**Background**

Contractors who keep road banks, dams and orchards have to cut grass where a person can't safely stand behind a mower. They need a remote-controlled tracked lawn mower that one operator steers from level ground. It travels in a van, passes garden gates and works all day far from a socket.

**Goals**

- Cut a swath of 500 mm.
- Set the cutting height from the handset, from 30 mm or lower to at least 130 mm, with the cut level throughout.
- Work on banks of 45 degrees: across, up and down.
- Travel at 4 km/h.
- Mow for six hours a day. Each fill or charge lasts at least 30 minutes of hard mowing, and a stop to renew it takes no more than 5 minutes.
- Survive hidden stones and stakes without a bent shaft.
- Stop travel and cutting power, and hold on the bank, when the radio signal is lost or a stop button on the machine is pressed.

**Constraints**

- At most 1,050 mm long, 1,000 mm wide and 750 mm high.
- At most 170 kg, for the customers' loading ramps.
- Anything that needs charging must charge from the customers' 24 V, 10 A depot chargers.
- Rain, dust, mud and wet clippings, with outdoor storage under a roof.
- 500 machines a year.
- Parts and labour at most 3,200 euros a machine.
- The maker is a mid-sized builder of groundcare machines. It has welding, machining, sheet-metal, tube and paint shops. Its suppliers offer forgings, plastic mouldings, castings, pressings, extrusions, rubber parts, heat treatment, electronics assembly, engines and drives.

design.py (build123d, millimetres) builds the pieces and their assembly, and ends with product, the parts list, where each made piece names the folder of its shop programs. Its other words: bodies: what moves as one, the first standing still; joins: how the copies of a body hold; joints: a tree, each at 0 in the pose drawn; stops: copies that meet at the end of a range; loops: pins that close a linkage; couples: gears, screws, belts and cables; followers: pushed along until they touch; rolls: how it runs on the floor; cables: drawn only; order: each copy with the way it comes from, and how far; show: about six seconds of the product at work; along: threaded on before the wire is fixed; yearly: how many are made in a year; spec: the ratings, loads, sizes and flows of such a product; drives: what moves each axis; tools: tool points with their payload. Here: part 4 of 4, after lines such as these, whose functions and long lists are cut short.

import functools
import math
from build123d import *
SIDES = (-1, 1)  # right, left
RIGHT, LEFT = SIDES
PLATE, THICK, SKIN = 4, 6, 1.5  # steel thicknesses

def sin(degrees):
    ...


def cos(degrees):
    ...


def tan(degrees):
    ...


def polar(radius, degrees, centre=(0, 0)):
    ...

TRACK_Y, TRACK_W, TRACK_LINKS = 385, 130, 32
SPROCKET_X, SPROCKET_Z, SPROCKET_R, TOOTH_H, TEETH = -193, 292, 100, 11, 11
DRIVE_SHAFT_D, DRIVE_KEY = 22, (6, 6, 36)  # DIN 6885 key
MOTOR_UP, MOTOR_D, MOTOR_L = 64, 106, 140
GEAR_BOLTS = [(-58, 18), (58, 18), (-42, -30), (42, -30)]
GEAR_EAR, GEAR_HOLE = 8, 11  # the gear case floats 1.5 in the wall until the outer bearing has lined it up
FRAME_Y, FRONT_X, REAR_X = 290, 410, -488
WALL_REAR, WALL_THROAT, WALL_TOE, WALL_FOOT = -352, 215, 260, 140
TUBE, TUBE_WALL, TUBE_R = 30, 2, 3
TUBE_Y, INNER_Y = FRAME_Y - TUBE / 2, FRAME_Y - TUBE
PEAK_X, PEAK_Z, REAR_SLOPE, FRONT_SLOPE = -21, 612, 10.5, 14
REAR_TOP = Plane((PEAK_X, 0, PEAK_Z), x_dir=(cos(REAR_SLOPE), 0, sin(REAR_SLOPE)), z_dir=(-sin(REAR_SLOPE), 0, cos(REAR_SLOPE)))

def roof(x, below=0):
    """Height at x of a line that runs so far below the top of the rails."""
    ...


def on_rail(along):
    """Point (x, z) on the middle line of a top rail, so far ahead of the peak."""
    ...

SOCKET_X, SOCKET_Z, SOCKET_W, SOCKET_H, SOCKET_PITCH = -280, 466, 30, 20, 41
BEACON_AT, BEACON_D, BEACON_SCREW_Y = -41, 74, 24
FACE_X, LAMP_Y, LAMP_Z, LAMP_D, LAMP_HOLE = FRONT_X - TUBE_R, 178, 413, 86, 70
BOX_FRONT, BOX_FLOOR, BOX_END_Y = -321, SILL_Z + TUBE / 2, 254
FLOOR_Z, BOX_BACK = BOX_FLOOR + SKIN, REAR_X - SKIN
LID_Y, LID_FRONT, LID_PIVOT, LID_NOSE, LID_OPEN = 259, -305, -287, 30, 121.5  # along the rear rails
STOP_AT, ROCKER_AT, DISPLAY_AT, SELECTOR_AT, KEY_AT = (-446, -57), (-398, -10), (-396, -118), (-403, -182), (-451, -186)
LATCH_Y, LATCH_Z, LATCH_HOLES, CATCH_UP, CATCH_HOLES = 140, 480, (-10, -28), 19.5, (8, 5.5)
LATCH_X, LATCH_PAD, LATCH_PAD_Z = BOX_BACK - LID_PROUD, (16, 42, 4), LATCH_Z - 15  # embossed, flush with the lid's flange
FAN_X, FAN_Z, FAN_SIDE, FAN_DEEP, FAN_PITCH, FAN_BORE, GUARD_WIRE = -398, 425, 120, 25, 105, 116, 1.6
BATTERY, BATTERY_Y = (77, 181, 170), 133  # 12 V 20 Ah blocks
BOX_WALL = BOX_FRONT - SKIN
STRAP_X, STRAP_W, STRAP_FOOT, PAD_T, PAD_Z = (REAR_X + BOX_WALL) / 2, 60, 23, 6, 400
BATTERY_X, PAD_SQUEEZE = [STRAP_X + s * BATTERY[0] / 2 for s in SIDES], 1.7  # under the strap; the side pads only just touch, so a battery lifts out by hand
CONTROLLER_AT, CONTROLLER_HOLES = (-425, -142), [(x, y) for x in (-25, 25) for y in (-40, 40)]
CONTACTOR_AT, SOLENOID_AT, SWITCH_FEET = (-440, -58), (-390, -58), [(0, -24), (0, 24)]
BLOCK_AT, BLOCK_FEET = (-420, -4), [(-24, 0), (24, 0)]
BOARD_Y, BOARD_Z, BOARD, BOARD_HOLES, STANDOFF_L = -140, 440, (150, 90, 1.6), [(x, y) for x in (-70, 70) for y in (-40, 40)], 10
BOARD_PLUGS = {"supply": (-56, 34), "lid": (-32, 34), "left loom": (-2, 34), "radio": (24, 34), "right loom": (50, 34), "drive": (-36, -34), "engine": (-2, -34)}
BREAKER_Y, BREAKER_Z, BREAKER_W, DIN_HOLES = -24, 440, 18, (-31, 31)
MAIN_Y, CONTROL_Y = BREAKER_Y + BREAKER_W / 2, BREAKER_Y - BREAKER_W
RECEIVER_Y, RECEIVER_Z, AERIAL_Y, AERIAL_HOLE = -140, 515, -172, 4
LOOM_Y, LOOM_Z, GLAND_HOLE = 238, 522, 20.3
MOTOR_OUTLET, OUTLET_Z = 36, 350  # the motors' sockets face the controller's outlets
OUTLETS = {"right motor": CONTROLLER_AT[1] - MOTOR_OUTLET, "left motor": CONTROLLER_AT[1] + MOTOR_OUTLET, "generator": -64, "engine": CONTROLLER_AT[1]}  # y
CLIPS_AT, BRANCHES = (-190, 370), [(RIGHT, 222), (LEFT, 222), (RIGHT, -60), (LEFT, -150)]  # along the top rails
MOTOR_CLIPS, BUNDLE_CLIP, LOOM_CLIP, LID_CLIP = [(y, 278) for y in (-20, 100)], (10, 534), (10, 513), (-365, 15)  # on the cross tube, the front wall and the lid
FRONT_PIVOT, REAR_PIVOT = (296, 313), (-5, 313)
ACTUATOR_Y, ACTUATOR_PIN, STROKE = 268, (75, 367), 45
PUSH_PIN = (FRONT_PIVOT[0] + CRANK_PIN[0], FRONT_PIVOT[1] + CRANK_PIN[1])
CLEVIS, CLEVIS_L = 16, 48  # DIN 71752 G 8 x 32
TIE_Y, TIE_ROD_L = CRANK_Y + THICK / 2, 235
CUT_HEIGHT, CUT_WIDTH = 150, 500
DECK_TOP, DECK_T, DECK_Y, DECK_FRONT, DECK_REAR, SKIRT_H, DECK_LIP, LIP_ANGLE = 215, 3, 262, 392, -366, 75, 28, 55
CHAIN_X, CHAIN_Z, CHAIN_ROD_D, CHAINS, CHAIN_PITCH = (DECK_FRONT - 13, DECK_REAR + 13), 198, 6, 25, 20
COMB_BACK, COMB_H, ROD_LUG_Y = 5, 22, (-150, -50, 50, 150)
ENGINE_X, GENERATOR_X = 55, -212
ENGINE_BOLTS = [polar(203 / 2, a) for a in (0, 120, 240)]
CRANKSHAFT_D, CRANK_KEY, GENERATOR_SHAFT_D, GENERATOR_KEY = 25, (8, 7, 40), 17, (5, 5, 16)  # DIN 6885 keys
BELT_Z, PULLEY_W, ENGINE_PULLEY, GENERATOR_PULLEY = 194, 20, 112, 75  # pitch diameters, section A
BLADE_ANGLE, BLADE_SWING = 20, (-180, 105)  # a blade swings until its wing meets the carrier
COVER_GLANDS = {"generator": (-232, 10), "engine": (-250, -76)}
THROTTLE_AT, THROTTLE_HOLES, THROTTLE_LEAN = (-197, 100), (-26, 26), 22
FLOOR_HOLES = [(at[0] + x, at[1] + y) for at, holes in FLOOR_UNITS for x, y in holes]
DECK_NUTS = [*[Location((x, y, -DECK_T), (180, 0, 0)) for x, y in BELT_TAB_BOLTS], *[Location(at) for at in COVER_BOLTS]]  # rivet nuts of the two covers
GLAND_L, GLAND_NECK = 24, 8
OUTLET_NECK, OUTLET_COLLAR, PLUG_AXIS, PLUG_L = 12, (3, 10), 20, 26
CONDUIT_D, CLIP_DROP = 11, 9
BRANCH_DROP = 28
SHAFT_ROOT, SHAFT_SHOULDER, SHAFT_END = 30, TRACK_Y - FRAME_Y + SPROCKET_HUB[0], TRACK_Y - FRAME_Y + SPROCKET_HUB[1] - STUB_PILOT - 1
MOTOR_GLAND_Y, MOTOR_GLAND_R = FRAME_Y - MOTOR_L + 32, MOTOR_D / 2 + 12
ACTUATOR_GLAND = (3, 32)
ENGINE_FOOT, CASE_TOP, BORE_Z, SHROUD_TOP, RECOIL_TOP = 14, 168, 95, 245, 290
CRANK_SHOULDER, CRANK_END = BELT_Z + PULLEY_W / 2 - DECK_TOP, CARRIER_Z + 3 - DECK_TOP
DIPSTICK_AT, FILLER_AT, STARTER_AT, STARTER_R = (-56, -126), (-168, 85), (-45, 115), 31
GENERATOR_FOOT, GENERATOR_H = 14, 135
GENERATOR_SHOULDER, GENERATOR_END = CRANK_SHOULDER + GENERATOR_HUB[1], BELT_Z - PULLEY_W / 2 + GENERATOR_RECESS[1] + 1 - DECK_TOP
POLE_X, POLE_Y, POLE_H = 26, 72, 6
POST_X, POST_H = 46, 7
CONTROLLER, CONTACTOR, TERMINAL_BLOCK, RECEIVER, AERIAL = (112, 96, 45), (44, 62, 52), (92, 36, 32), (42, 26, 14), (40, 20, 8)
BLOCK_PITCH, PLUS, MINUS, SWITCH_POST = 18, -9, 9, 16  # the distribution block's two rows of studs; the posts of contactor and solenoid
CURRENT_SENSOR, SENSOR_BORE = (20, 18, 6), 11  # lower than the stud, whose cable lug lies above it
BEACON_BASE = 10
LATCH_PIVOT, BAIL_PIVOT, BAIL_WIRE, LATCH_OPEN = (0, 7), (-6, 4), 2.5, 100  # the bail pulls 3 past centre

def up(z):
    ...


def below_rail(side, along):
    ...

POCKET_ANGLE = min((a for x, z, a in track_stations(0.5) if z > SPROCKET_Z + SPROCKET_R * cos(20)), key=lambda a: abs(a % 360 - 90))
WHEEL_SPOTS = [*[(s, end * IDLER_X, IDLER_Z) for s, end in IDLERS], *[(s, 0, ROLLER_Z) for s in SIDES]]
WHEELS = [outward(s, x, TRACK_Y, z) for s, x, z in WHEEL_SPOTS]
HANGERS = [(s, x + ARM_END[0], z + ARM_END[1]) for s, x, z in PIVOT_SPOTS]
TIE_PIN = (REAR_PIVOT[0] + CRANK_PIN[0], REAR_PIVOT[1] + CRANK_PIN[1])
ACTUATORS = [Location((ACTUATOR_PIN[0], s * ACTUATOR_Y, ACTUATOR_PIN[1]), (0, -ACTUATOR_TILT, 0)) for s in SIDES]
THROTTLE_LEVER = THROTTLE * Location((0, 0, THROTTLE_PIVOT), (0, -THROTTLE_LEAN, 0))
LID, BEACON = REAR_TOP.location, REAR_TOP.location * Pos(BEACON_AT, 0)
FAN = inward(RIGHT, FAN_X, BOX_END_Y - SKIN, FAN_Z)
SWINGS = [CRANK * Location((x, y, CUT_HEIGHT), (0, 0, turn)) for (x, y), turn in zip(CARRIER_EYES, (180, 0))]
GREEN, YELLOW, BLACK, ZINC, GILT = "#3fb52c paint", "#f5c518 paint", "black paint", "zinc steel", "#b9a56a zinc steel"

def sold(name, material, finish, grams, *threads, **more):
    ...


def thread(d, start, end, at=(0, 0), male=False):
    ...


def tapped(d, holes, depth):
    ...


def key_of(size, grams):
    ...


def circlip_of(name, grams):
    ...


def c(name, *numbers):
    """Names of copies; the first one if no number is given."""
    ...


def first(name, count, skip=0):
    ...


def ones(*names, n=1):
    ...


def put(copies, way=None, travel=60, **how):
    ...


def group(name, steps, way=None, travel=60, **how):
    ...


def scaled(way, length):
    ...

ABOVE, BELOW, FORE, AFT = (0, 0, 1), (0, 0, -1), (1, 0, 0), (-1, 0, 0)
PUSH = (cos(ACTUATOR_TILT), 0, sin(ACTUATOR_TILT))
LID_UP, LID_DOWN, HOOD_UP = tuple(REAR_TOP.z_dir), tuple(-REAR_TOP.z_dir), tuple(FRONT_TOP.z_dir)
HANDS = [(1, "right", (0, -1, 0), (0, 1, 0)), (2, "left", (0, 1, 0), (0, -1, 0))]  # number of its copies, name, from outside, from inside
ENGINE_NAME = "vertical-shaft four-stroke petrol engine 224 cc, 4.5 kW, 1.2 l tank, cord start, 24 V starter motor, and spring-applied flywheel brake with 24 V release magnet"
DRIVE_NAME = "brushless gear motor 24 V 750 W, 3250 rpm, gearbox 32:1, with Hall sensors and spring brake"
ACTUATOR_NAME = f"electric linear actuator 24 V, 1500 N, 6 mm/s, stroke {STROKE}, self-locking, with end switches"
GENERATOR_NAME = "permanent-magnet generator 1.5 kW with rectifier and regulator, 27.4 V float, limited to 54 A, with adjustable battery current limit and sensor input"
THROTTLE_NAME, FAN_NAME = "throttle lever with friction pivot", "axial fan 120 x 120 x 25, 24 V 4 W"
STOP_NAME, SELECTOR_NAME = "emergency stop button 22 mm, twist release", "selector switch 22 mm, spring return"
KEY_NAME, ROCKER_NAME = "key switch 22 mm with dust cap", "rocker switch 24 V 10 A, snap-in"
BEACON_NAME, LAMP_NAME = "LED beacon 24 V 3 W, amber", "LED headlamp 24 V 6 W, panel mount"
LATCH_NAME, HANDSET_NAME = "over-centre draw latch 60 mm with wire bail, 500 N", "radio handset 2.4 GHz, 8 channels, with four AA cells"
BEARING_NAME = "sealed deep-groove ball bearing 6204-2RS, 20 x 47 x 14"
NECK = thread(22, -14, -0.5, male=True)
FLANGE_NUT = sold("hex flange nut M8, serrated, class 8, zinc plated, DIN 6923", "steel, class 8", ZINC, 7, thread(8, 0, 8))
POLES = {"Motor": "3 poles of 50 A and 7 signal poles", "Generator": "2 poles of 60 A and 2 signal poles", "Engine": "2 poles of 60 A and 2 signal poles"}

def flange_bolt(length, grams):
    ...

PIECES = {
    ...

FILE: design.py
    "Bearing inner ring": sold(BEARING_NAME, "bearing steel", "steel", 32), "Bearing outer ring": sold(BEARING_NAME, "bearing steel", "steel", 74),
    "Foot bolt": flange_bolt(20, 16), "Engine bolt": flange_bolt(16, 15), **{name: FLANGE_NUT for name in ("Gear nut", "Generator nut")},
    "Rear foot bolt": flange_bolt(16, 15),  # it ends flush with its nut, as the rear idler's hub slides under it
    "Drive key": key_of(DRIVE_KEY, 10), "Crank key": key_of(CRANK_KEY, 17), "Generator key": key_of(GENERATOR_KEY, 3),
    "Bore circlip": circlip_of("bore circlip DIN 472 47 x 1.75", 6.5), "Pivot circlip": circlip_of("shaft circlip DIN 471 16 x 1", 0.7),
    "Tie circlip": circlip_of("shaft circlip DIN 471 8 x 0.8", 0.2),
    "Roller washer": sold("large washer 13 x 30 x 3", "steel", ZINC, 13), "Centre washer": sold("hardened washer 10.5 x 40 x 6", "hardened steel", ZINC, 55),
    "Stub washer": sold("pair of wedge-lock washers M8, 8.7 x 13.5 x 2.5", "hardened steel", ZINC, 1.5), "Lever washer": sold("washer 8.1 x 16 x 0.8", "steel", ZINC, 1),
    "Pulley washer": sold("heavy washer DIN 6340, 8.4 x 23 x 4", "hardened steel", ZINC, 11), "Peak sleeve": sold("spacer sleeve 6.4 x 10 x 28", "steel", ZINC, 10),
    "Rivet nut": sold("blind rivet nut M6, countersunk head, steel", "zinc steel", ZINC, 3.4, thread(6, -7, -14)),
    "Lid bolt": sold("hex shoulder bolt 8 x 3, M6", "steel", ZINC, 8, thread(6, 0, -13, male=True)),
    "Standoff": sold("hexagon standoff M3 x 10", "brass", "brass", 1.6, thread(3, 0, STANDOFF_L)),
    "Pivot bush": sold("flanged plain bush 16 x 18 x 12, flange 24, plastic", "filled pa6 with solid lubricant", "dark grey plastic", 1.2),
    "Hanger bush": sold("flanged plain bush 10 x 12 x 7, flange 18, plastic", "filled pa6 with solid lubricant", "dark grey plastic", 0.5),
    "Clevis": sold("clevis DIN 71752 G 8 x 32", "steel", GILT, 54, {"male": False, "d": 8, "pitch": 1.25, "from": [CLEVIS_L, 0, 0], "to": [CLEVIS_L - CLEVIS, 0, 0]}),
    "Chain": sold("link chain DIN5685-C 4 x 32, 2 links, zinc-plated", "mild steel", ZINC, 17),
    "Track": sold(f"rubber track {TRACK_W} x 60 x {TRACK_LINKS} with steel cores and cords", "rubber", "#2a2a2c rubber", 7500),
    "V-belt": sold("cogged V-belt AX, 13 x 8, inside length 800", "rubber", "black rubber", 87),
    "Cable gland": sold("sealed nylon gland M20 x 1.5 for cable or corrugated conduit to 13 mm", "PA6", "black plastic", 8, thread(20, -0.5, -GLAND_NECK, male=True)),
    "Gland nut": sold("lock nut M20 x 1.5 for a cable gland", "PA6", "black plastic", 1.5, thread(20, 0, 5)),
    **{f"{kind} socket": sold(f"sealed keyed panel socket M22, {poles}", "PA6", "black plastic", 22, thread(22, -0.5, -OUTLET_NECK, male=True), thread(24, *OUTLET_COLLAR, male=True))
       for kind, poles in POLES.items()},
    **{f"{kind} plug": sold(f"sealed keyed angled plug with screw ring, {poles}", "PA6", "black plastic", 30, thread(24, OUTLET_COLLAR[0] + 0.5, OUTLET_COLLAR[1])) for kind, poles in POLES.items()},
    "Outlet nut": sold("panel nut M22 x 1.5", "PA6", "black plastic", 2, thread(22, 0, 5)),
    **{name: sold("clip-on edge seal for 1.5 mm sheet, with a sponge EPDM bulb", "foam", "black foam", grams) for name, grams in (("Lid seal", 8), ("Cross seal", 25))},
    "Cable clip": sold("self-adhesive conduit clip 13 mm", "PA6", "black plastic", 2),
    "Branch connector": sold("sealed branch connector with keyed socket, 24 V 10 A, and adhesive foot", "PA6", "black plastic", 14),
    "Gear case": sold(DRIVE_NAME, "aluminium", "#6f7276 paint", 2200, *tapped(8, GEAR_BOLTS, GEAR_EAR)), "Drive motor": sold(DRIVE_NAME, "steel", BLACK, 3700),
    "Drive shaft": sold(DRIVE_NAME, "steel", "steel", 400, thread(8, SHAFT_END, SHAFT_END - 22)),
    "Actuator housing": sold(ACTUATOR_NAME, "aluminium", "aluminium", 420), "Actuator motor": sold(ACTUATOR_NAME, "steel", "#d4d7da paint", 280),
    "Actuator rod": sold(ACTUATOR_NAME, "stainless steel", "chrome", 160),
    "Engine block": sold(ENGINE_NAME, "aluminium", "#242426 paint", 10500, *tapped(8, ENGINE_BOLTS, ENGINE_FOOT)),
    "Engine shroud": sold(ENGINE_NAME, "PP", "black plastic", 1100), "Fuel tank": sold(ENGINE_NAME, "HDPE", "black plastic", 450),
    "Silencer": sold(ENGINE_NAME, "steel", BLACK, 800), "Air cleaner": sold(ENGINE_NAME, "PP", "black plastic", 500),
    "Valve cover": sold(ENGINE_NAME, "steel", ZINC, 120), "Dipstick": sold(ENGINE_NAME, "PA6", "#e8701a plastic", 30),
    "Crankshaft": sold(ENGINE_NAME, "steel", "steel", 480, thread(10, CRANK_END, CRANK_END + 28)),
    "Generator": sold(GENERATOR_NAME, "aluminium", "aluminium", 3700),
    "Generator shaft": sold(GENERATOR_NAME, "steel", "steel", 170, thread(8, GENERATOR_END, GENERATOR_END + 20)),
    "Throttle base": sold(THROTTLE_NAME, "steel", ZINC, 70, *tapped(4, [(x, 0) for x in THROTTLE_HOLES], 6)),
    "Throttle lever": sold(THROTTLE_NAME, "steel", ZINC, 15), "Throttle knob": sold(THROTTLE_NAME, "PP", "black plastic", 15),
    "Battery": sold("sealed lead-acid battery 12 V 20 Ah, with carrying handle", "ABS", "black plastic", 6000),
    "Motor controller": sold("two-channel brushless motor controller 24 V, 2 x 40 A (80 A peak), with an enable input that also feeds its brake outputs", "aluminium", "black paint", 600, *tapped(4, CONTROLLER_HOLES, 9)),
    "Contactor": sold("DC contactor 24 V 150 A, with a bypass diode for braking current", "PBT", "black plastic", 300, *tapped(4, SWITCH_FEET, 9)),
    "Starter solenoid": sold("starter solenoid 24 V 100 A, with coil diode", "PBT", "black plastic", 250, *tapped(4, SWITCH_FEET, 9)),
    "Distribution block": sold("two-pole distribution block 125 A", "PA6", "light grey plastic", 160, *tapped(4, BLOCK_FEET, 9)),
    "Current sensor": sold("ring current sensor 150 A, Hall type, with adhesive pad", "PBT", "black plastic", 4),
    "Main breaker": sold("two-pole DC circuit breaker 63 A, curve C, common trip, rail clip", "PA6", "white plastic", 260), "Control breaker": sold("DC circuit breaker 10 A, curve C, rail clip", "PA6", "white plastic", 110),
    "Mounting rail": sold("top-hat rail EN 60715 35 x 7.5", "steel", ZINC, 25),
    "Receiver": sold("radio receiver 2.4 GHz, 8 channels, serial output, 5 V, with adhesive pad", "ABS", "black plastic", 12),
    "Aerial": sold("patch aerial 2.4 GHz for metal surfaces, with adhesive pad and coaxial lead", "ABS", "black plastic", 10),
    "Fan frame": sold(FAN_NAME, "PBT", "black plastic", 100), "Fan rotor": sold(FAN_NAME, "PBT", "black plastic", 70),
    "Fan guard": sold("wire fan guard 120", "steel", "chrome", 30), "Filter": sold("vent filter 120 x 120, louvred, with washable mat", "ABS", "black plastic", 40),
    "Stop button body": sold(STOP_NAME, "PA6", "#f2d21c plastic", 18, NECK), "Stop button head": sold(STOP_NAME, "PA6", "red plastic", 14),
    "Selector bezel": sold(SELECTOR_NAME, "zinc", "chrome", 25, NECK), "Selector knob": sold(SELECTOR_NAME, "PA6", "black plastic", 4),
    "Key switch": sold(KEY_NAME, "PA6", "black plastic", 50, NECK), "Key": sold(KEY_NAME, "brass", "chrome", 4),
    "Contact block": sold("contact block 1 NO + 1 NC, 10 A, with fixing ring M22", "PA6", "dark grey plastic", 32, thread(22, 0, -12)),
    "Rocker body": sold(ROCKER_NAME, "PA6", "black plastic", 8), "Rocker": sold(ROCKER_NAME, "PC", "red plastic", 2),
    "Battery display": sold("battery gauge 24 V, snap-in", "ABS", "#30343a plastic", 22),
    "Beacon base": sold(BEACON_NAME, "ABS", "black plastic", 50, *tapped(4, [(0, s * BEACON_SCREW_Y) for s in SIDES], BEACON_BASE)), "Beacon lens": sold(BEACON_NAME, "PC", "#f07c10 plastic", 45),
    "Lamp body": sold(LAMP_NAME, "aluminium", "chrome", 110, thread(LAMP_HOLE, -14, -0.5, male=True)), "Lamp lens": sold(LAMP_NAME, "PC", "white plastic", 20),
    "Lamp nut": sold("ring nut M70 x 2", "PA6", "black plastic", 12, thread(LAMP_HOLE, 0, 8)),
    "Charging socket": sold("charging socket 24 V 10 A with flap", "PA6", "#f08a24 plastic", 18),
    "Latch base": sold(LATCH_NAME, "zinc steel", ZINC, 4.6), "Latch lever": sold(LATCH_NAME, "zinc steel", ZINC, 6.6), "Latch bail": sold(LATCH_NAME, "zinc steel", ZINC, 3.1),
    "Latch catch": sold("keeper for a 60 mm draw latch", "zinc steel", ZINC, 2.5),
    "Handset case": sold(HANDSET_NAME, "ABS", "#e6e6ea plastic", 470), "Handset stick": sold(HANDSET_NAME, "ABS", "black plastic", 20),
    "Handset screen": sold(HANDSET_NAME, "glass", "#28323a plastic", 10), "Handset knob": sold(HANDSET_NAME, "ABS", "black plastic", 2),
    "Handset plug": sold(HANDSET_NAME, "ABS", "black plastic", 0.2),
    "Handset toggle": sold(HANDSET_NAME, "brass", "chrome", 3), "Handset handle": sold(HANDSET_NAME, "steel", "chrome", 20),
}

WHEEL_NAMES = ["right rear idler", "right front idler", "left rear idler", "left front idler", "right roller", "left roller"]
WHEEL_COPIES = first("Idler", 4) + first("Roller", 2)
DECK_RIVET_NUTS = first("Rivet nut", len(DECK_NUTS), 28)
ENGINE_PARTS = ones("Engine block", "Engine shroud", "Fuel tank", "Silencer", "Air cleaner", "Valve cover", "Dipstick")
HANDSET_PARTS = [*ones("Handset case", "Handset screen", "Handset knob", "Handset plug", "Handset handle"), *first("Handset stick", 2), *first("Handset toggle", 4)]

# Each idler's axle is set along its slot, from 37 inward, where its rim meets the beam, to 24 outward, and clamped; it is counted with the frame
BODIES = {
    "frame": [],
    **{name: [copy, *first("Bearing outer ring", 2, 2 * k), *c("Bore circlip", k + 1)] for k, (name, copy) in enumerate(zip(WHEEL_NAMES, WHEEL_COPIES))},
    "front crank": [*first("Front crank", 2), *first("Lift lever", 2), *c("Lever tube"), *first("Front pivot pin", 2), *first("Pivot circlip", 2),
                    *first("Lever bolt", 2), *first("Lever washer", 2), *first("Lever nut", 2), *first("Lever spacer", 4), *first("Arm boss", 2), *first("Deck screw", 2)],
    "deck": [*ones("Deck", "Generator", "V-belt", "Belt cover", "Generator cover", "Throttle base"), *ENGINE_PARTS, *first("Deck hanger", 4), *first("Chain comb", 2),
             *first("Chain rod", 2), *first("Chain nut", 4), *first("Chain", 2 * CHAINS), *first("Engine bolt", 3), *first("Generator bolt", 4), *first("Generator nut", 4), *first("Cover screw", 8),
             *DECK_RIVET_NUTS, *first("Rod lug", 2 * len(ROD_LUG_Y)), *first("Hanger bush", 4), *c("Cable gland", 3, 4), *c("Gland nut", 3, 4), *first("Throttle screw", 2)],
    "blade": [*ones("Crankshaft", "Crank key", "Engine pulley", "Blade hub", "Blade carrier", "Centre washer", "Centre bolt"), *first("Blade bush", 2), *first("Blade bolt", 2), *first("Blade nut", 2)],
    **{f"swing blade {n}": c("Blade", n) for n in (1, 2)},
    "generator rotor": ones("Generator shaft", "Generator key", "Generator pulley", "Pulley washer", "Pulley screw"),
    "throttle": ones("Throttle lever", "Throttle knob"),
    "fan": c("Fan rotor"),
    "lid": [*ones("Lid", "Stop button body", "Selector bezel", "Selector knob", "Key switch", "Key", "Rocker body", "Rocker", "Battery display"),
            *first("Contact block", 3), *first("Latch catch", 2), *first("Latch rivet", 4, 4), "Cable clip-9"],
    "stop button": c("Stop button head"),
}
JOINTS, LOOPS, COUPLES, FOLLOWERS, DRIVES = [], [], [], [], []


def hinge(name, on, at, axis=(0, 1, 0), moves=None, **more):
    JOINTS.append({"name": name, "type": "hinge", "on": on, "moves": moves or name, "at": list(at), "axis": list(axis), **more})


def pinned(bodies, x, y, z):
    LOOPS.append({"between": bodies, "at": [x, y, z], "axis": [0, 1, 0]})


for name, (s, x, z) in zip(WHEEL_NAMES, WHEEL_SPOTS):
    hinge(name, "frame", (x, s * TRACK_Y, z))
hinge("front crank", "frame", (FRONT_PIVOT[0], 0, FRONT_PIVOT[1]))
hinge("deck", "front crank", (HANGERS[0][1], 0, HANGERS[0][2]))
hinge("blade", "deck", (ENGINE_X, 0, CUT_HEIGHT), BELOW)
for n, place in enumerate(SWINGS, 1):
    hinge(f"swing blade {n}", "blade", tuple(place.position), ABOVE, range=list(BLADE_SWING), holds_by="load")  # held out by its own pull of 6 kN
hinge("generator rotor", "deck", (GENERATOR_X, 0, BELT_Z), BELOW)
hinge("fan", "frame", tuple(FAN.position))
hinge("throttle", "deck", tuple(THROTTLE_LEVER.position), range=[0, 2 * THROTTLE_LEAN], holds_by=ones("Throttle base", "Throttle lever"))
hinge("lid", "frame", (on_rail(LID_PIVOT)[0], 0, on_rail(LID_PIVOT)[1]), range=[0, LID_OPEN], holds_by="hand", after={"right latch": LATCH_OPEN, "left latch": LATCH_OPEN})
JOINTS.append({"name": "stop button", "type": "slide", "on": "lid", "moves": "stop button", "at": list((LID * Pos(*STOP_AT)).position), "axis": LID_DOWN, "range": [0, 5],
               "holds_by": ones("Stop button body", "Stop button head")})
COUPLES.append({"follows": "generator rotor", "drive": "blade", "between": ones("Generator pulley", "Engine pulley"), "belt": "V-belt-1"})
DRIVES.append({"joint": "blade", "by": ones("Engine block", "Crankshaft"), "rated": 13, "peak": 14.5, "speed": 18000})  # 3000 rpm, 79 m/s at the tips

for s, (n, hand, *_) in zip(SIDES, HANDS):
    BODIES[f"{hand} sprocket"] = [*ones("Drive shaft", "Drive key", "Sprocket", "Sprocket stub", "Stub washer", "Stub screw", n=n), *c("Bearing inner ring", 12 + n)]
    BODIES[f"{hand} rear crank"] = [*ones("Rear crank", "Rear pivot pin", n=n), *ones("Pivot circlip", "Arm boss", "Deck screw", n=2 + n)]
    BODIES[f"{hand} tie rod"] = [*ones("Tie rod", "Tie pin", "Tie circlip", n=n), *c("Clevis", 2 * n - 1, 2 * n), *c("Tie nut", 2 * n - 1, 2 * n)]
    BODIES[f"{hand} actuator"] = ones("Actuator housing", "Actuator motor", n=n)
    BODIES[f"{hand} push rod"] = [*ones("Actuator rod", "Rod block", n=n), *ones("Actuator screw", "Actuator nut", n=2 + n)]
    BODIES[f"{hand} latch"], BODIES[f"{hand} bail"] = c("Latch lever", n), c("Latch bail", n)
    hinge(f"{hand} sprocket", "frame", (SPROCKET_X, s * TRACK_Y, SPROCKET_Z))
    hinge(f"{hand} rear crank", "frame", (REAR_PIVOT[0], s * TIE_Y, REAR_PIVOT[1]))
    hinge(f"{hand} tie rod", "front crank", (PUSH_PIN[0], s * TIE_Y, PUSH_PIN[1]))
    hinge(f"{hand} actuator", "frame", (ACTUATOR_PIN[0], s * ACTUATOR_Y, ACTUATOR_PIN[1]))
    JOINTS.append({"name": f"{hand} lift", "type": "slide", "on": f"{hand} actuator", "moves": f"{hand} push rod", "at": [PUSH_PIN[0], s * ACTUATOR_Y, PUSH_PIN[1]],
                   "axis": PUSH, "range": [-STROKE, 0]})
    hinge(f"{hand} latch", "frame", (LATCH_X - LATCH_PIVOT[1], s * LATCH_Y, LATCH_Z), range=[0, LATCH_OPEN], holds_by=ones("Latch base", "Latch lever", n=n))
    hinge(f"{hand} bail", f"{hand} latch", (LATCH_X - BAIL_PIVOT[1], s * LATCH_Y, LATCH_Z + BAIL_PIVOT[0]), (0, -1, 0), range=[0, 150])
    FOLLOWERS.append({"joint": f"{hand} bail", "between": [*ones("Latch bail", "Latch catch", n=n), "Box back-1", "Lid-1"], "toward": -1})
    pinned([f"{hand} push rod", "front crank"], PUSH_PIN[0], s * ACTUATOR_Y, PUSH_PIN[1])
    pinned([f"{hand} tie rod", f"{hand} rear crank"], TIE_PIN[0], s * TIE_Y, TIE_PIN[1])
    pinned(["deck", f"{hand} rear crank"], HANGERS[2][1], s * TIE_Y, HANGERS[2][2])
    for wheel_name, wheel_copy in zip(WHEEL_NAMES, WHEEL_COPIES):
        if wheel_name.startswith(hand):
            COUPLES.append({"follows": wheel_name, "drive": f"{hand} sprocket", "between": [wheel_copy, f"Sprocket-{n}"], "belt": f"Track-{n}"})
    DRIVES.append({"joint": f"{hand} sprocket", "by": ones("Gear case", "Drive shaft", n=n), "rated": 63, "peak": 125, "speed": 609, "brake": True})  # 4 km/h; 45 degrees ask 61 N m
    DRIVES.append({"joint": f"{hand} lift", "by": ones("Actuator housing", "Actuator rod", n=n), "rated": 1500, "peak": 1500, "speed": 6, "brake": True})  # the brake is its self-locking screw


def joined(how, one, *others):
    return [[one, other, how] for other in others]


# All welds are MIG fillets, or butt welds ground flush; thin sheet is stitched. Screws that have no lock nut, second nut, serration or lock washer are set with thread locker.
JOINS = [
    *joined("weld", "Box tray-1", *ones("Fan end", "Battery end", "Box back", "Box cross tube", "Right rear rail", "Left rear rail")),
    *joined("weld", "Box back-1", *ones("Fan end", "Battery end")),
    *joined("weld", "Front face-1", "Front cross tube-1", *first("Front post", 2)),
    *joined("weld", "Lever tube-1", *first("Front crank", 2), *first("Lift lever", 2)),
    *joined("weld", "Deck-1", *first("Deck hanger", 4), *first("Chain comb", 2)), *joined("crimp", "Deck-1", *DECK_RIVET_NUTS),
    *[join for k, lug in enumerate(first("Rod lug", 2 * len(ROD_LUG_Y))) for join in joined("weld", lug, "Deck-1", f"Chain comb-{k // len(ROD_LUG_Y) + 1}")],
    *joined("weld", "Blade hub-1", "Blade carrier-1"),
    *joined("linked", "Chain rod-1", *first("Chain", CHAINS)), *joined("linked", "Chain rod-2", *first("Chain", CHAINS, CHAINS)),  # links on a rod between two nuts, not through an eye
    *joined("glue", "Battery strap-1", "Battery pad-1"), *joined("glue", "Box back-1", "Battery pad-2"), *joined("glue", "Box tray-1", "Battery pad-3", "Receiver-1", "Aerial-1", *c("Cable clip", 7, 8)),
    *joined("glue", "Box cross tube-1", *c("Cable clip", 5, 6)), *joined("glue", "Lid-1", "Cable clip-9"),
    *joined("clamp", "Box tray-1", "Cross seal-1"), *joined("clamp", "Box back-1", "Cross seal-2"), *joined("glue", "Distribution block-1", "Current sensor-1"),
    *[[f"Lamp body-{n}", f"Lamp lens-{n}", "glue"] for n in (1, 2)],  # as the lamp is sold
    *joined("clamp", "Mounting rail-1", *ones("Main breaker", "Control breaker")), *joined("clamp", "Fan end-1", "Lid seal-1"), *joined("clamp", "Battery end-1", "Lid seal-2"),
    *joined("snap", "Lid-1", *ones("Rocker body", "Battery display")), *joined("rests", "Handset case-1", "Bridge-1"),
    *[[f"Tension tab-{k}", f"Tension rod-{k}", "weld"] for k in range(1, 5)], *[[f"Deck hanger-{k}", f"Hanger bush-{k}", "press"] for k in range(1, 5)],
    *[[f"Axle sleeve-{k // 2 + 1}", f"Distance ring-{k + 1}", "press"] for k in range(2 * len(WHEELS))],
    *[join for k, copy in enumerate(WHEEL_COPIES) for join in joined("press", copy, *first("Bearing outer ring", 2, 2 * k)) + joined("snap", copy, f"Bore circlip-{k + 1}")],
    *[[f"Pivot boss-{k // 2 + 1}", f"Pivot bush-{k + 1}", "press"] for k in range(8)],
]
for n, hand, *_ in HANDS:
    wall, beam, rear_post, rear_rail, front_rail = ones(*[f"{hand.title()} {part}" for part in ("side wall", "beam", "rear post", "rear rail", "front rail")])
    pair, panel_nuts, rail_nuts = (2 * n - 1, 2 * n), first("Rivet nut", 8, 8 * n - 8), first("Rivet nut", 4, 12 + 4 * n)
    JOINS += [
        *joined("weld", wall, beam, *ones("Front cross tube", "Box cross tube"), *c("Rail strip", n), *c("Pivot boss", n, n + 2), *c("Gusset", *pair), *c("Rear rib", n), *c("Actuator lug", *pair)),
        *joined("weld", f"Rail strip-{n}", *c("Pivot boss", n, n + 2)),
        *joined("weld", beam, f"Beam cheek-{n}", *c("Gusset", *pair), *c("Rear rib", n), *c("Tension lug", *pair), *c("Foot nut", *pair)),
        [f"Front crank-{n}", f"Arm boss-{n}", "weld"], [f"Rear crank-{n}", f"Arm boss-{n + 2}", "weld"],
        *joined("weld", f"Sill-{n}", "Box cross tube-1", rear_post), *joined("weld", rear_post, "Rear cross tube-1", rear_rail, "Box back-1"),
        *joined("weld", front_rail, rear_rail, f"Front post-{n}"), *joined("weld", f"Front post-{n}", "Front cross tube-1"),
        *joined("weld", f"Support plate-{n}", *ones("Bearing cup", "Support foot", n=n)),
        *joined("press", f"Sprocket stub-{n}", f"Bearing inner ring-{12 + n}"),
        *joined("crimp", rear_rail, *panel_nuts[:4], rail_nuts[0], f"Rivet nut-{24 + n}"), *joined("crimp", front_rail, panel_nuts[4], *rail_nuts[1:]),
        *joined("crimp", rear_post, *panel_nuts[5:7]), *joined("crimp", f"Sill-{n}", panel_nuts[7]), *joined("crimp", wall, f"Rivet nut-{26 + n}"),
        *joined("glue", rear_rail, f"Cable clip-{2 * n - 1}", f"Branch connector-{n + 2}"), *joined("glue", front_rail, f"Cable clip-{2 * n}", f"Branch connector-{n}"),
        [f"Front pivot pin-{n}", f"Pivot circlip-{n}", "snap"], [f"Rear pivot pin-{n}", f"Pivot circlip-{n + 2}", "snap"], [f"Tie pin-{n}", f"Tie circlip-{n}", "snap"],
    ]

def frame_steps():
    steps = [put(c("Front cross tube"))]
    for n, hand, outside, inside in HANDS:
        pair = (2 * n - 1, 2 * n)
        steps += group(f"{hand} side", [
            put(c(f"{hand.title()} side wall")), put(c("Rail strip", n), inside), put(c("Pivot boss", n, n + 2), inside), put(c("Actuator lug", 2 * n - 1), ABOVE), put(c("Actuator lug", 2 * n), ABOVE),
            *group(f"{hand} beam", [put(c(f"{hand.title()} beam")), put(c("Foot nut", *pair), BELOW, 80),
                                    put(c("Beam cheek", n), BELOW, 90), put(c("Tension lug", *pair), outside)], outside),
            put(c("Gusset", *pair) + c("Rear rib", n), outside)], outside)
    steps += [put(c("Box cross tube"), AFT), put(c("Box tray"), ABOVE)]
    for n, hand, outside, _ in HANDS:
        steps += [put(c("Sill", n), AFT), put(c(f"{hand.title()} rear post"), AFT), put(c("Front post", n), ABOVE),
                  put(c(f"{hand.title()} rear rail"), outside), put(c(f"{hand.title()} front rail"), outside)]
    steps += [put(c("Rear cross tube"), AFT), put(c("Front face"), FORE), put(c("Box back"), AFT), put(ones("Fan end", "Battery end"), ABOVE, 260)]
    for n, _, outside, inside in HANDS:
        steps += [put(first("Rivet nut", 8, 8 * n - 8) + c("Rivet nut", 26 + n) + c("Pivot bush", 2 * n - 1, 2 * n + 3), outside, 30),
                  put(first("Rivet nut", 4, 12 + 4 * n) + c("Rivet nut", 24 + n) + c("Pivot bush", 2 * n, 2 * n + 4), inside, 30)]
    return steps


def box_steps():
    right, left = HANDS[0][2:]
    return [
        put(first("Cable gland", 2) + first("Motor socket", 2) + ones("Generator socket", "Engine socket"), FORE, 20), put(first("Gland nut", 2) + first("Outlet nut", 4), AFT, 20),
        put(c("Cable clip", 5, 6), FORE, 20), put(c("Cable clip", 7, 8), AFT, 20), put(c("Mounting rail"), AFT, 20), put(first("Rail rivet", 2), FORE, 20),
        *[put(ones("Latch base", "Latch lever", "Latch bail", n=n), AFT, 30) for n in (1, 2)], put(first("Latch rivet", 4), FORE, 20),
        put(ones("Fan frame", "Fan rotor"), path=[[0, 10, 0], [0, 0, 220]]), put(c("Filter", 1), right, 45), put(c("Fan guard"), left, 30),
        put(first("Fan screw", 4), right, 50), put(first("Fan nut", 4), left, 20), put(c("Filter", 2), left, 45), put(first("Filter screw", 4), left, 45), put(first("Filter nut", 4), right, 20),
        put(ones("Motor controller", "Contactor", "Starter solenoid", "Distribution block"), ABOVE, 260), put(first("Floor screw", len(FLOOR_HOLES)), BELOW, 20),
        put(c("Current sensor"), ABOVE, 260),
        *group("board", [put(c("Relay board")), put(first("Standoff", 4), FORE, 20), put(first("Board screw", 4), AFT, 20)], path=[[-15, 0, 0], [0, 0, 200]]),
        put(first("Board screw", 4, 4), FORE, 20), put(c("Receiver"), AFT, 20), put(c("Aerial"), FORE, 20),
        put(c("Control breaker"), path=[[0, 70, 0], [-20, 0, 0], [0, 0, 180]]), put(c("Main breaker"), path=[[0, 52, 0], [-20, 0, 0], [0, 0, 180]]),
        put(c("Battery pad", 2), path=[[20, 0, 0], [0, 0, 200]]), put(c("Battery pad", 3), path=[[-20, 0, 0], [0, 0, 200]]),
        put(c("Battery", 1), ABOVE, 260), put(c("Battery", 2), ABOVE, 260), *group("strap", [put(c("Battery strap")), put(c("Battery pad"), BELOW, 180)], ABOVE, 260),
        put(first("Strap screw", 2), ABOVE, 20), put(first("Strap nut", 2), BELOW, 20),
        *[put(ones("Lamp body", "Lamp lens", n=n), FORE) for n in (1, 2)], put(first("Lamp nut", 2), AFT, 40), put(first("Lid seal", 2), LID_UP, 20), put(first("Cross seal", 2), ABOVE, 20),
    ]


def wheel_steps(k):
    n, (side, x, _) = k + 1, WHEEL_SPOTS[k]
    outside, inside, end = (0, side, 0), (0, -side, 0), math.copysign(1, x)
    rings = [ones("Bearing inner ring", "Bearing outer ring", n=2 * k + j) for j in (1, 2)]
    steps = group(WHEEL_NAMES[k], [
        put([WHEEL_COPIES[k]]), put(rings[0], outside), put(c("Axle sleeve", n), outside), put(rings[1], outside), put(c("Bore circlip", n), outside, 30),
        put(c("Distance ring", 2 * n - 1), inside, 30), put(c("Distance ring", 2 * n), outside, 30)], BELOW, 140)
    if x:
        steps += group(f"tensioner {n}", [put(c("Tension tab", n)), put(c("Tension rod", n), (-end, 0, 0), 20), put(c("Tension nut", n), (-end, 0, 0), 80)], (end, 0, 0), 80)
        steps.append(put(c("Tension nut", n + 4), (-end, 0, 0), 70))
    return steps + [put(c("Axle washer", n + 6) if x else c("Roller washer", n - 4), outside, 20), put(c("Axle bolt", n), outside, 110),
                    put(c("Axle washer", n), path=[scaled(inside, 30), scaled(BELOW, 120)]), put(c("Axle nut", n), path=[scaled(inside, 28), scaled(BELOW, 120)])]


def drive_steps(n, hand, outside, inside):
    """The gear motor hangs loose on its screws until the support is bolted down; its nuts are then tightened from inside, so that all three bearings are in line."""
    return [*group(f"{hand} gear motor", [put(ones("Gear case", "Drive motor", "Drive shaft", n=n)), put(first("Gear screw", 4, 4 * n - 4), outside, 40)], outside, 170),
            put(c("Drive key", n), polar(1, POCKET_ANGLE)[:1] + (0,) + polar(1, POCKET_ANGLE)[1:], 12),
            put(c("Sprocket", n), path=[[0, outside[1] * 90, 0]]),
            *group(f"{hand} stub", [put(c("Sprocket stub", n)), put(ones("Bearing inner ring", "Bearing outer ring", n=12 + n), outside, 30)], outside, 20),
            put(c("Stub washer", n), outside, 20), put(c("Stub screw", n), outside, 45),
            *group(f"{hand} support", [put(c("Support plate", n)), put(ones("Support foot", "Bearing cup", n=n), inside, 30)], outside),
            put(c("Foot bolt", 2 * n - 1, 2 * n) + c("Rear foot bolt", n), ABOVE, 25), put(c("Middle foot nut", n), BELOW, 80), put(first("Gear nut", 4, 4 * n - 4), inside, 20)]


def lift_steps():
    levers = [put(c("Lever tube")), *[put(c(part, n), outside, 80) for part in ("Front crank", "Arm boss", "Lift lever") for n, _, outside, _ in HANDS]]
    steps = group("lift levers", levers, turn={"at": [FRONT_PIVOT[0], 0, FRONT_PIVOT[1]], "axis": [0, 1, 0], "angle": 10}, path=[[7, 0, 51], [0, -650, 0]])
    for n, hand, outside, inside in HANDS:
        steps += [
            put(c("Front pivot pin", n), outside, 80), put(c("Pivot circlip", n), inside, 15),
            *group(f"{hand} actuator", [put(ones("Actuator housing", "Actuator motor", "Actuator rod", n=n)), put(c("Rod block", n), PUSH, 30),
                                        put(c("Actuator screw", n + 2), outside, 45), put(c("Actuator nut", n + 2), inside, 20)],
                   turn={"at": [PUSH_PIN[0], 0, PUSH_PIN[1]], "axis": [0, 1, 0], "angle": 14}, path=[scaled(AFT, 35), scaled(outside, 80)]),
            put(c("Actuator screw", n), outside, 45), put(c("Actuator nut", n), inside, 20),
            *group(f"{hand} tie rod", [put(c("Tie rod", n)), put(c("Tie nut", 2 * n - 1), AFT, 30), put(c("Tie nut", 2 * n), FORE, 30),
                                       put(c("Clevis", 2 * n - 1), AFT, 30), put(c("Clevis", 2 * n), FORE, 30)], AFT, 40),
            *group(f"{hand} rear crank", [put(c("Rear crank", n)), put(c("Arm boss", n + 2), outside, 20)], BELOW, 120), put(c("Rear pivot pin", n), outside, 80), put(c("Pivot circlip", n + 2), inside, 15),
            put(c("Tie pin", n), outside, 30), put(c("Tie circlip", n), inside, 15),
            put(c("Lever spacer", 2 * n - 1, 2 * n), FORE, 40),
            put(c("Lever bolt", n), outside, 90), put(c("Lever washer", n), inside, 20), put(c("Lever nut", n), inside, 20),
            put(first("Cable clip", 2, 2 * n - 2), BELOW, 30)]
    return [*steps, put(first("Branch connector", len(BRANCHES)), BELOW, 30)]


def deck_steps():
    right, left = HANDS[0][2:]
    steps = group("cutting deck", [
        put(c("Deck")), put(first("Deck hanger", 4), ABOVE), put(first("Chain comb", 2), BELOW), put(first("Rod lug", 2 * len(ROD_LUG_Y)), BELOW),
        put(c("Hanger bush", 1, 3), right, 20), put(c("Hanger bush", 2, 4), left, 20), put(DECK_RIVET_NUTS[:4], BELOW, 20), put(DECK_RIVET_NUTS[4:], ABOVE, 20),
        put(first("Chain", 2 * CHAINS), BELOW, 40), put(first("Chain rod", 2), left, 560), put(c("Chain nut", 1, 3), right, 20), put(c("Chain nut", 2, 4), left, 20),
        put(ones("Generator", "Generator shaft"), ABOVE), put(first("Generator bolt", 4), BELOW, 40), put(first("Generator nut", 4), ABOVE, 20),
        put(ENGINE_PARTS + c("Crankshaft"), ABOVE, 80), put(first("Engine bolt", 3), BELOW, 30),
        put(c("Crank key"), (cos(BLADE_ANGLE), sin(BLADE_ANGLE), 0), 10), put(c("Generator key"), FORE, 8), put(ones("Engine pulley", "Generator pulley"), BELOW),
        put(c("Pulley washer"), BELOW, 20), put(c("Pulley screw"), BELOW, 30),
        put(c("V-belt"), in_place="wound"),  # endless: laid on with the generator slid forward, and tensioned from above
        put(c("Belt cover"), BELOW), put(first("Cover screw", 4), BELOW, 20),
        *group("cutter", [put(c("Blade hub")), put(c("Blade carrier"), BELOW, 20), put(first("Blade", 2), BELOW, 20), put(first("Blade bush", 2), BELOW, 20),
                          put(first("Blade bolt", 2), BELOW, 40), put(first("Blade nut", 2), ABOVE, 20)], BELOW),
        put(c("Centre washer"), BELOW, 20), put(c("Centre bolt"), BELOW, 40)], BELOW, 450)
    cover = [put(c("Generator cover")), put(c("Cable gland", 3, 4), ABOVE, 20), put(c("Gland nut", 3, 4), BELOW, 20),
             put(ones("Throttle base", "Throttle lever", "Throttle knob"), ABOVE), put(first("Throttle screw", 2), BELOW, 20)]
    for n, *_, inside in HANDS:
        steps += [put(c("Deck screw", n), path=[scaled(inside, 30), scaled(ABOVE, 400)]), put(c("Deck screw", n + 2), path=[scaled(inside, 30), scaled(FORE, 100), scaled(ABOVE, 400)])]
    return [*steps, put(first("Motor plug", 2) + ones("Generator plug", "Engine plug"), FORE, 12),
            *group("generator cover", cover, ABOVE, 400), put(first("Cover screw", 4, 4), ABOVE, 20)]


def cover_steps():
    steps = group("switch lid", [
        put(c("Lid")), put(first("Latch catch", 2), AFT, 20), put(first("Latch rivet", 4, 4), FORE, 20), put(c("Cable clip", 9), LID_DOWN, 20),
        *[put(ones(*unit), LID_UP, 40) for unit in (("Stop button body", "Stop button head"), ("Selector bezel", "Selector knob"), ("Key switch", "Key"), ("Rocker body", "Rocker"), ("Battery display",))],
        put(first("Contact block", 3), LID_DOWN, 30)], ABOVE, 100, aside={bail: scaled(AFT, 20) for bail in first("Latch bail", 2)})
    steps += [put(c("Lid bolt", n), inside, 25) for n, *_, inside in HANDS]
    for n, _, outside, inside in HANDS:
        socket = [put(c("Charging socket"), outside, 40), put(first("Socket screw", 2), outside, 20), put(first("Socket nut", 2), inside, 20)]
        way = [scaled(outside, 28), scaled(ABOVE, 340)]
        steps += group("left panel", [put(c("Side panel", n)), *socket], path=way) if n == 2 else [put(c("Side panel", n), path=way)]
        steps += [put(first("Panel screw", 9, 9 * n - 9) + c("Peak screw", n), outside, 50), put(c("Peak sleeve", n), inside, 40), put(c("Peak nut", n), inside, 20)]
    steps += group("bridge", [put(c("Bridge")), put(ones("Beacon base", "Beacon lens"), LID_UP, 20), put(first("Beacon screw", 2), LID_DOWN, 20)], ABOVE)
    steps.append(put(c("Hood"), HOOD_UP))
    for n, _, outside, inside in HANDS:
        steps += [put(first("Top screw", 2, 4 * n - 4), path=[scaled(inside, 25), scaled(BELOW, 45), scaled(AFT, 200), scaled(ABOVE, 200)]),
                  put(first("Top screw", 2, 4 * n - 2), path=[scaled(inside, 25), scaled(BELOW, 45), scaled(outside, 250)])]
    return steps


ORDER = [
    *frame_steps(), *box_steps(), *[step for k in range(len(WHEELS)) for step in wheel_steps(k)], *[step for hand in HANDS for step in drive_steps(*hand)],
    *lift_steps(), *deck_steps(), *cover_steps(),
    *[put([track], in_place="wound") for track in first("Track", 2)],  # endless: laid on with both idlers slid inward
    put(HANDSET_PARTS, LID_UP),
]


def run(body, d, *corners):
    """Points and directions of a cable that follows the corners on one body, with each corner rounded."""
    spots = [Vector(corner) for corner in corners]
    legs = [b - a for a, b in zip(spots, spots[1:])]
    marks = [(spots[0], legs[0])]
    for k, (before, after) in enumerate(zip(legs, legs[1:])):
        setback = min(6 * d * tan(before.get_angle(after) / 2), before.length * (0.49 if k else 0.95), after.length * (0.49 if k < len(legs) - 2 else 0.95))
        marks += [(spots[k + 1] + way * setback * leg.normalized(), leg) for way, leg in ((-1, before), (1, after))]
    return [[body, [round(v, 1) for v in spot], [round(v, 3) for v in leg.normalized()]] for spot, leg in [*marks, (spots[-1], legs[-1])]]


def cable(d, *runs, finish="black rubber"):
    """Each run is a body and its corners; between two runs the cable hangs free."""
    return {"d": d, "finish": finish, "through": [mark for body, *corners in runs for mark in run(body, d, *corners)]}


def plug(name, out=0, aside=0, above=0):
    """The mouth of a header on the relay board, where a lead's plug latches, or a point so far in front of the board."""
    return BOX_WALL - STANDOFF_L - BOARD[2] - (out or (9 if name == "radio" else 12)), BOARD_Y - BOARD_PLUGS[name][0] + aside, BOARD_Z + BOARD_PLUGS[name][1] + above


def terminal(unit, size, x, y, above=0):
    return unit[0] + x, unit[1] + y, FLOOR_Z + size[2] + POST_H + above


def pole(battery, end, above=4):
    return BATTERY_X[battery] + SIDES[battery] * POLE_X, BATTERY_Y + end * POLE_Y, FLOOR_Z + BATTERY[2] + POLE_H + above


def under(top, along, y, depth):
    return tuple(top.from_local_coords((along, y, -depth)))


def under_rail(side, along, drop=CLIP_DROP):
    return tuple((below_rail(side, along) * up(-drop)).position)


def stud(number, row, above=0):
    """A point above a stud of the distribution block."""
    return terminal(BLOCK_AT, TERMINAL_BLOCK, number * BLOCK_PITCH, row, above)


def switch_post(unit, side, above=3.5):
    return terminal(unit, CONTACTOR, 0, side * SWITCH_POST, above)


def controller_post(y, above=0):
    return terminal(CONTROLLER_AT, CONTROLLER, -POST_X, y, above)


def breaker(y, end, out=0):
    """A breaker's upper or lower terminal, or so far beyond it."""
    return BOX_WALL - 25, y, BREAKER_Z + end * (40 + out)


def socket_back(name, out=0, aside=0, above=0):
    return BOX_FRONT - OUTLET_NECK - out, OUTLETS[name] + aside, OUTLET_Z + above


def inside_box(d, *corners, finish="black rubber"):
    return cable(d, ("frame", *corners), finish=finish)


def loom(side):
    """From its gland along a top rail and down the front post to a headlamp."""
    y = side * LOOM_Y
    return cable(CONDUIT_D, ("frame", (BOX_FRONT - GLAND_NECK, y, LOOM_Z), (BOX_FRONT + 40, y, LOOM_Z), under_rail(side, CLIPS_AT[0] - 28), (PEAK_X, side * TUBE_Y, roof(PEAK_X, TUBE + CLIP_DROP + 1)),
                             under_rail(side, 412), (FRONT_X - 38, side * TUBE_Y, 348), (FACE_X - 22, side * LAMP_Y, 348), (FACE_X - 22, side * LAMP_Y, LAMP_Z - 30)))


def actuator_lead(side, hand):
    y, gland = side * ACTUATOR_Y, (ACTUATORS[side > 0] * Pos(ACTUATOR_GLAND[0], 0, ACTUATOR_GLAND[1])).position
    return cable(8, ("frame", under_rail(side, BRANCHES[0][1], BRANCH_DROP), under_rail(side, BRANCHES[0][1], BRANCH_DROP + 30), (130, y, 463)),
                 (f"{hand} actuator", (100, y, 456), (50, y, 452), (50, y, gland.Z), tuple(gland)))


PLUG_X, ARCH_Z = BOX_FRONT + PLUG_AXIS, 525


def motor_lead(side, *way):
    """From its plug, and over in an arch to the top of the motor."""
    y, top = side * MOTOR_GLAND_Y, SPROCKET_Z + MOTOR_UP + MOTOR_GLAND_R
    return cable(12, ("frame", *way, (*way[-1][:2], top + 45), (SPROCKET_X, y, top + 45), (SPROCKET_X, y, top)))


def deck_lead(name, *way):
    """It stands free in an arch of 270 or more from its plug to its gland on the generator's cover. The plug lies behind the gland's whole travel,
    but the two are never more than 180 apart in plan, and the arch only leans as the deck sinks."""
    y, (x1, y1) = OUTLETS[name], COVER_GLANDS[name]
    return cable(13, ("frame", (PLUG_X, y, OUTLET_Z + PLUG_L - 1), (PLUG_X, y, OUTLET_Z + PLUG_L)),
                 ("deck", (PLUG_X, y, ARCH_Z - 45), (PLUG_X, y, ARCH_Z), (x1, y1, ARCH_Z), *[(x1, y1, spot) if isinstance(spot, int) else spot for spot in way]))


def under_lid(y, along=LID_CLIP[0], depth=SKIN + CLIP_DROP):
    return under(REAR_TOP, along, y, depth)


def lid_lead(at, front, depth, aside=0):
    """From the front of a switch into the lid's bundle."""
    along, y = at
    return cable(4, ("lid", under_lid(y + aside / 2, along + front, depth), under_lid(y + aside, along + front + 10, depth), under_lid(y + aside + 2)), finish="blue plastic")


RED, GREY, CLIP_X, LOOP_Y = "red plastic", "grey plastic", BOX_WALL - CLIP_DROP, 125
BATTERY_POLE, GENERATOR_POLE = MAIN_Y + BREAKER_W / 2, MAIN_Y - BREAKER_W / 2
MINUS_BAR = BLOCK_AT[0] + TERMINAL_BLOCK[0] / 2, BLOCK_AT[1] + MINUS

# Rails
#   24 V main: two 12 V 20 Ah blocks in series, and the generator (54 A, regulated to the blocks' float voltage of 27.4 V), each through its own pole of the
#     63 A breaker to the distribution block; 10 mm2, all studs booted. The poles trip together, which leaves nothing live, and the engine stops. They bear 160 A for seconds.
#     A ring sensor round the blocks' minus stud tells the generator's regulator the current into them, which it holds to what their maker allows.
#     Without the sensor's signal the generator gives nothing.
#   24 V control: from the block through the 10 A breaker to the relay board and the charging socket; 1.5 mm2.
#   24 V key: behind a 3 A resettable fuse and the key switch; the beacon, the fan, the gauge and the converter. A second fuse feeds the solenoid, the lamps and the magnet of the engine's brake.
#   24 V armed: from the key rail through the stop button and relay K7, which holds itself; all relay coils, the contactor and the brakes.
#     The stop button drops K7. Releasing the button starts nothing: the selector must be turned, and the sticks then found at rest.
#   5 V and 3.3 V: the board's converter (9 to 72 V in, behind a surge clamp) for the receiver, and a regulator for the microcontroller and the tilt sensor.
# Loads
#   Track motors, 37 A each (80 A peak), their Hall sensors and spring brakes: the controller's two channels; one 12 mm lead and plug each.
#   Contactor coil, and the controller's enable input, which feeds the brake coils: relay K6, held only while armed and while the radio signal is good.
#     When it drops, the brakes set whatever the controller does, and braking current returns to the batteries through the contactor's diode.
#   Lift actuators, 2.5 A each, with their own end switches: relays K1 and K2, which reverse them; the looms under the top rails, and a slack two-core loop each.
#   Starter motor, 24 V 35 A: the solenoid in the box, worked by relay K3, so the engine lead's thick cores (2 x 10 mm2) are dead except while it cranks.
#   Ignition, and the magnet that holds off the flywheel brake: the two poles of relay K4, whose coil is fed through K6; the engine lead's two thin cores.
#     When K4 drops, it earths the ignition and cuts the magnet's current, so the brake sets.
#   Headlamps: relay K5 and the looms. Beacon: the right loom. Charging socket: the left loom. Box fan: a lead from the board.
#   Stop button, key, selector, rocker and gauge: the lid's bundle.
#   Receiver: a serial line to the microcontroller, which passes the sticks on to the controller; its aerial is outside the steel box.
#   Tilt sensor, on the board: from 25 degrees nose up the deck is run down and the drives' ramps are eased. Uphill drive ends 5 degrees short of tipping
#     (34 with the deck up, 40 with it down), and 3 degrees further on, or at 48 in any other direction, K4 and K6 drop.
CABLES = [
    inside_box(7, pole(0, 1), (STRAP_X, BATTERY_Y + POLE_Y, 514), pole(1, 1)),
    inside_box(7, pole(1, -1), (-374, 30, pole(1, -1)[2] + 7), (-374, 30, 376), breaker(BATTERY_POLE, -1, 24), breaker(BATTERY_POLE, -1), finish=RED),
    inside_box(7, socket_back("generator", 0, 0, 4), socket_back("generator", 24, 0, 4), (-353, GENERATOR_POLE + 2, 374), breaker(GENERATOR_POLE, -1), finish=RED),
    inside_box(7, socket_back("generator", 0, 0, -4), socket_back("generator", 29, 0, -8), (-362, -14, 338), (*MINUS_BAR, 338)),
    inside_box(7, breaker(GENERATOR_POLE, 1, 3.5), breaker(BATTERY_POLE, 1, 3.5), finish=RED),
    inside_box(7, breaker(MAIN_Y, 1, 3.5), stud(0, PLUS, 116), stud(0, PLUS), finish=RED),
    inside_box(7, stud(-1, PLUS), stud(-1, PLUS, 23.5), switch_post(CONTACTOR_AT, LEFT), finish=RED),
    inside_box(7, switch_post(CONTACTOR_AT, RIGHT), controller_post(36, 3.5), finish=RED),
    inside_box(7, pole(0, -1), (*stud(-2, MINUS)[:2], pole(0, -1)[2]), stud(-2, MINUS)),
    inside_box(3, stud(-2, MINUS + CURRENT_SENSOR[1] / 2, -4), stud(-2, MINUS + 25, -4), (-400, 26, 362), (-342, 20, 362), socket_back("generator", 14, 15), socket_back("generator", 0, 7)),
    inside_box(7, stud(-1, MINUS), stud(-1, MINUS, 55), controller_post(12, 42), controller_post(12)),
    inside_box(7, stud(1, PLUS), stud(1, PLUS, 23.5), switch_post(SOLENOID_AT, LEFT), finish=RED),
    inside_box(7, switch_post(SOLENOID_AT, RIGHT), (-358, -108, 380), socket_back("engine", 25, 0, 8), socket_back("engine", 0, 0, 4), finish=RED),
    inside_box(7, socket_back("engine", 0, 0, -4), socket_back("engine", 27, 0, -12), (-358, -98, 333), (-344, -62, 333), (-344, -20, 336), (*MINUS_BAR, 350)),
    *[inside_box(12, socket_back(name), (CONTROLLER_AT[0] + CONTROLLER[0] / 2, OUTLETS[name], OUTLET_Z)) for name in ("right motor", "left motor")],
    inside_box(3, stud(2, PLUS), stud(2, PLUS, 14), breaker(CONTROL_Y, -1, 16), breaker(CONTROL_Y, -1), finish=RED),
    inside_box(3, breaker(CONTROL_Y, 1), breaker(CONTROL_Y, 1, 16), plug("supply", 40, 0, 22), plug("supply", 40, 0, 2), plug("supply", 0, 0, 2), finish=RED),
    inside_box(3, stud(1, MINUS), stud(1, MINUS, 22), (-410, 0, 430), plug("supply", 76, 0, -2), plug("supply", 0, 0, -2)),
    inside_box(4, plug("drive", 0, 7), plug("drive", 45, 7), (-425, -92, 406), (-425, -66, 400), terminal(CONTACTOR_AT, CONTACTOR, 15, 0, -POST_H)),
    inside_box(5, plug("drive"), plug("drive", 45), controller_post(-12, 25), controller_post(-12), finish=GREY),
    inside_box(3, plug("drive", 0, -7), plug("drive", 36, -7), (-374, -150, 416), (FAN_X + 38, -200, 440), (FAN_X + 38, -BOX_END_Y + SKIN + FAN_DEEP, 468)),
    inside_box(3, plug("engine", 0, 2), plug("engine", 44, 2, -8), (-378, -100, 398), (-376, -62, 398), terminal(SOLENOID_AT, CONTACTOR, 14, 0, -POST_H)),
    inside_box(3, plug("engine", 0, -2), plug("engine", 35, -2), (-366, -158, 384), socket_back("engine", 18, -14), socket_back("engine", 0, -7)),
    inside_box(3, plug("radio"), plug("radio", 30), (BOX_WALL - 42, RECEIVER_Y - 14, RECEIVER_Z), (BOX_WALL - RECEIVER[2] - POST_H, RECEIVER_Y - 14, RECEIVER_Z), finish=GREY),
    inside_box(2, (BOX_WALL - 8, RECEIVER_Y - RECEIVER[0] / 2, RECEIVER_Z), (BOX_WALL - 8, AERIAL_Y, RECEIVER_Z), (BOX_FRONT, AERIAL_Y, RECEIVER_Z)),
    inside_box(6, plug("right loom"), plug("right loom", 44), (-378, -LOOM_Y, LOOM_Z), (BOX_FRONT - GLAND_NECK, -LOOM_Y, LOOM_Z)),
    inside_box(6, plug("left loom"), plug("left loom", 44), plug("left loom", 44, 18, 34), (CLIP_X, -30, LOOM_CLIP[1]), (CLIP_X, 150, LOOM_CLIP[1]),
               (-356, 195, LOOM_Z), (-356, LOOM_Y, LOOM_Z), (BOX_FRONT - GLAND_NECK, LOOM_Y, LOOM_Z)),
    loom(RIGHT), loom(LEFT), actuator_lead(RIGHT, "right"), actuator_lead(LEFT, "left"),
    motor_lead(RIGHT, (PLUG_X, OUTLETS["right motor"], OUTLET_Z + PLUG_L)),
    motor_lead(LEFT, (PLUG_X, OUTLETS["left motor"], OUTLET_Z - PLUG_L), (PLUG_X, OUTLETS["left motor"], MOTOR_CLIPS[0][1]),
               *[(WALL_REAR + TUBE + CLIP_DROP, y + 6 * s, z) for s, (y, z) in zip(SIDES, MOTOR_CLIPS)], (-308, MOTOR_GLAND_Y + 20, MOTOR_CLIPS[1][1])),
    cable(4, ("frame", under(REAR_TOP, BEACON_AT, 0, 0), under(REAR_TOP, BEACON_AT, 0, 14), under(REAR_TOP, BRANCHES[2][1], -225, 14), under(REAR_TOP, BRANCHES[2][1], -240, TUBE + 45),
              under_rail(*BRANCHES[2], 45), under_rail(*BRANCHES[2], BRANCH_DROP))),
    cable(7, ("frame", (SOCKET_X, FRAME_Y + SKIN - 24, SOCKET_Z), (SOCKET_X, 222, SOCKET_Z - 8), (-225, 222, 440), under_rail(*BRANCHES[3], 90), under_rail(*BRANCHES[3], BRANCH_DROP))),
    deck_lead("generator", DECK_TOP + GENERATOR_H),
    deck_lead("engine", 300, (-95, COVER_GLANDS["engine"][1], 300), (-95, STARTER_AT[1], 300), (ENGINE_X + STARTER_AT[0] - STARTER_R, STARTER_AT[1], 300)),
    cable(5, ("deck", (THROTTLE_AT[0] + 12, THROTTLE_AT[1] + 6, 440), (THROTTLE_AT[0] + 12, 138, 440), (-60, 140, 420), (60, 165, 350), (ENGINE_X + 90, 150, 340))),
    # Between its two clips the lid's bundle lies in a free loop of 260 along the hinge; the clips are 50 apart when the lid is shut, and 105 when it is open.
    cable(7, ("lid", under_lid(KEY_AT[1] - 28), under_lid(LID_CLIP[1] + 10)),
          ("frame", under_lid(LOOP_Y - 30), under_lid(LOOP_Y), (CLIP_X, LOOP_Y, BUNDLE_CLIP[1]), (CLIP_X, -20, BUNDLE_CLIP[1]), plug("lid", 54, 0, 48), plug("lid", 54), plug("lid")), finish="blue plastic"),
    lid_lead(STOP_AT, 14, 28), lid_lead(KEY_AT, 14, 28, -24), lid_lead(SELECTOR_AT, 14, 20), lid_lead(ROCKER_AT, 16.8, 12), lid_lead(DISPLAY_AT, 13.8, 12),
]

product = {
    "name": "Remote-controlled tracked slope mower",
    "yearly": 500,
    "pieces": PIECES,
    "bodies": BODIES,
    "joins": JOINS,
    "joints": JOINTS,
    "stops": [{"joint": "lid", "at": LID_OPEN, "between": ones("Lid", "Box tray")},
              *[{"joint": f"swing blade {n}", "at": end, "between": [f"Blade-{n}", "Blade carrier-1"]} for n in (1, 2) for end in BLADE_SWING]],
    "loops": LOOPS,
    "couples": COUPLES,
    "followers": FOLLOWERS,
    "drives": DRIVES,
    "tools": [{"on": "Blade carrier-1", "at": [ENGINE_X, 0, CUT_HEIGHT], "payload_kg": 0}],
    "cables": CABLES,
    "order": ORDER,
    # It stays upright on 53 degrees sideways or nose down, so it works its rated 45 across the slope, and climbs it backward.
    # Nose up it tips at 45 at the lowest cut and 39 at the highest; the tilt sensor stops it short of that.
    "rolls": {"along": [1, 0, 0], "wheels": [[name, f"Track-{k // 2 + 1}"] for k, name in enumerate(WHEEL_NAMES[:4])], "driven_by": "right front idler"},
    "show": [{"move": {"blade": 1080, "right lift": -STROKE, "left lift": -STROKE}, "seconds": 1.5},
             {"move": {"blade": 3240, "right sprocket": 360, "left sprocket": 360}, "seconds": 2, "steady": True},
             {"move": {"blade": 4320, "right sprocket": 540, "left sprocket": 180}, "seconds": 1, "steady": True},
             {"move": {"blade": 5400, "right lift": 0, "left lift": 0}, "seconds": 1.5}],
    "spec": {
        "size": [930, 900, 640],  # without the handset that lies on it, and with the key's cap shut
        "grams": 150000,
        "volts": 24,
        "work": [{"drive": "right lift", "by": "motor", "out": "front crank", "travel": 43, "newtons": 10000, "rated": 1500}],  # N mm at the crank: 5 kg of fuel, oil and clippings, besides the deck's own weight
        "loads": [{"joint": "right sprocket", "newton_metres": 125}, {"joint": "left sprocket", "newton_metres": 125}, {"joint": "blade", "newton_metres": 14.5}],
    },
}
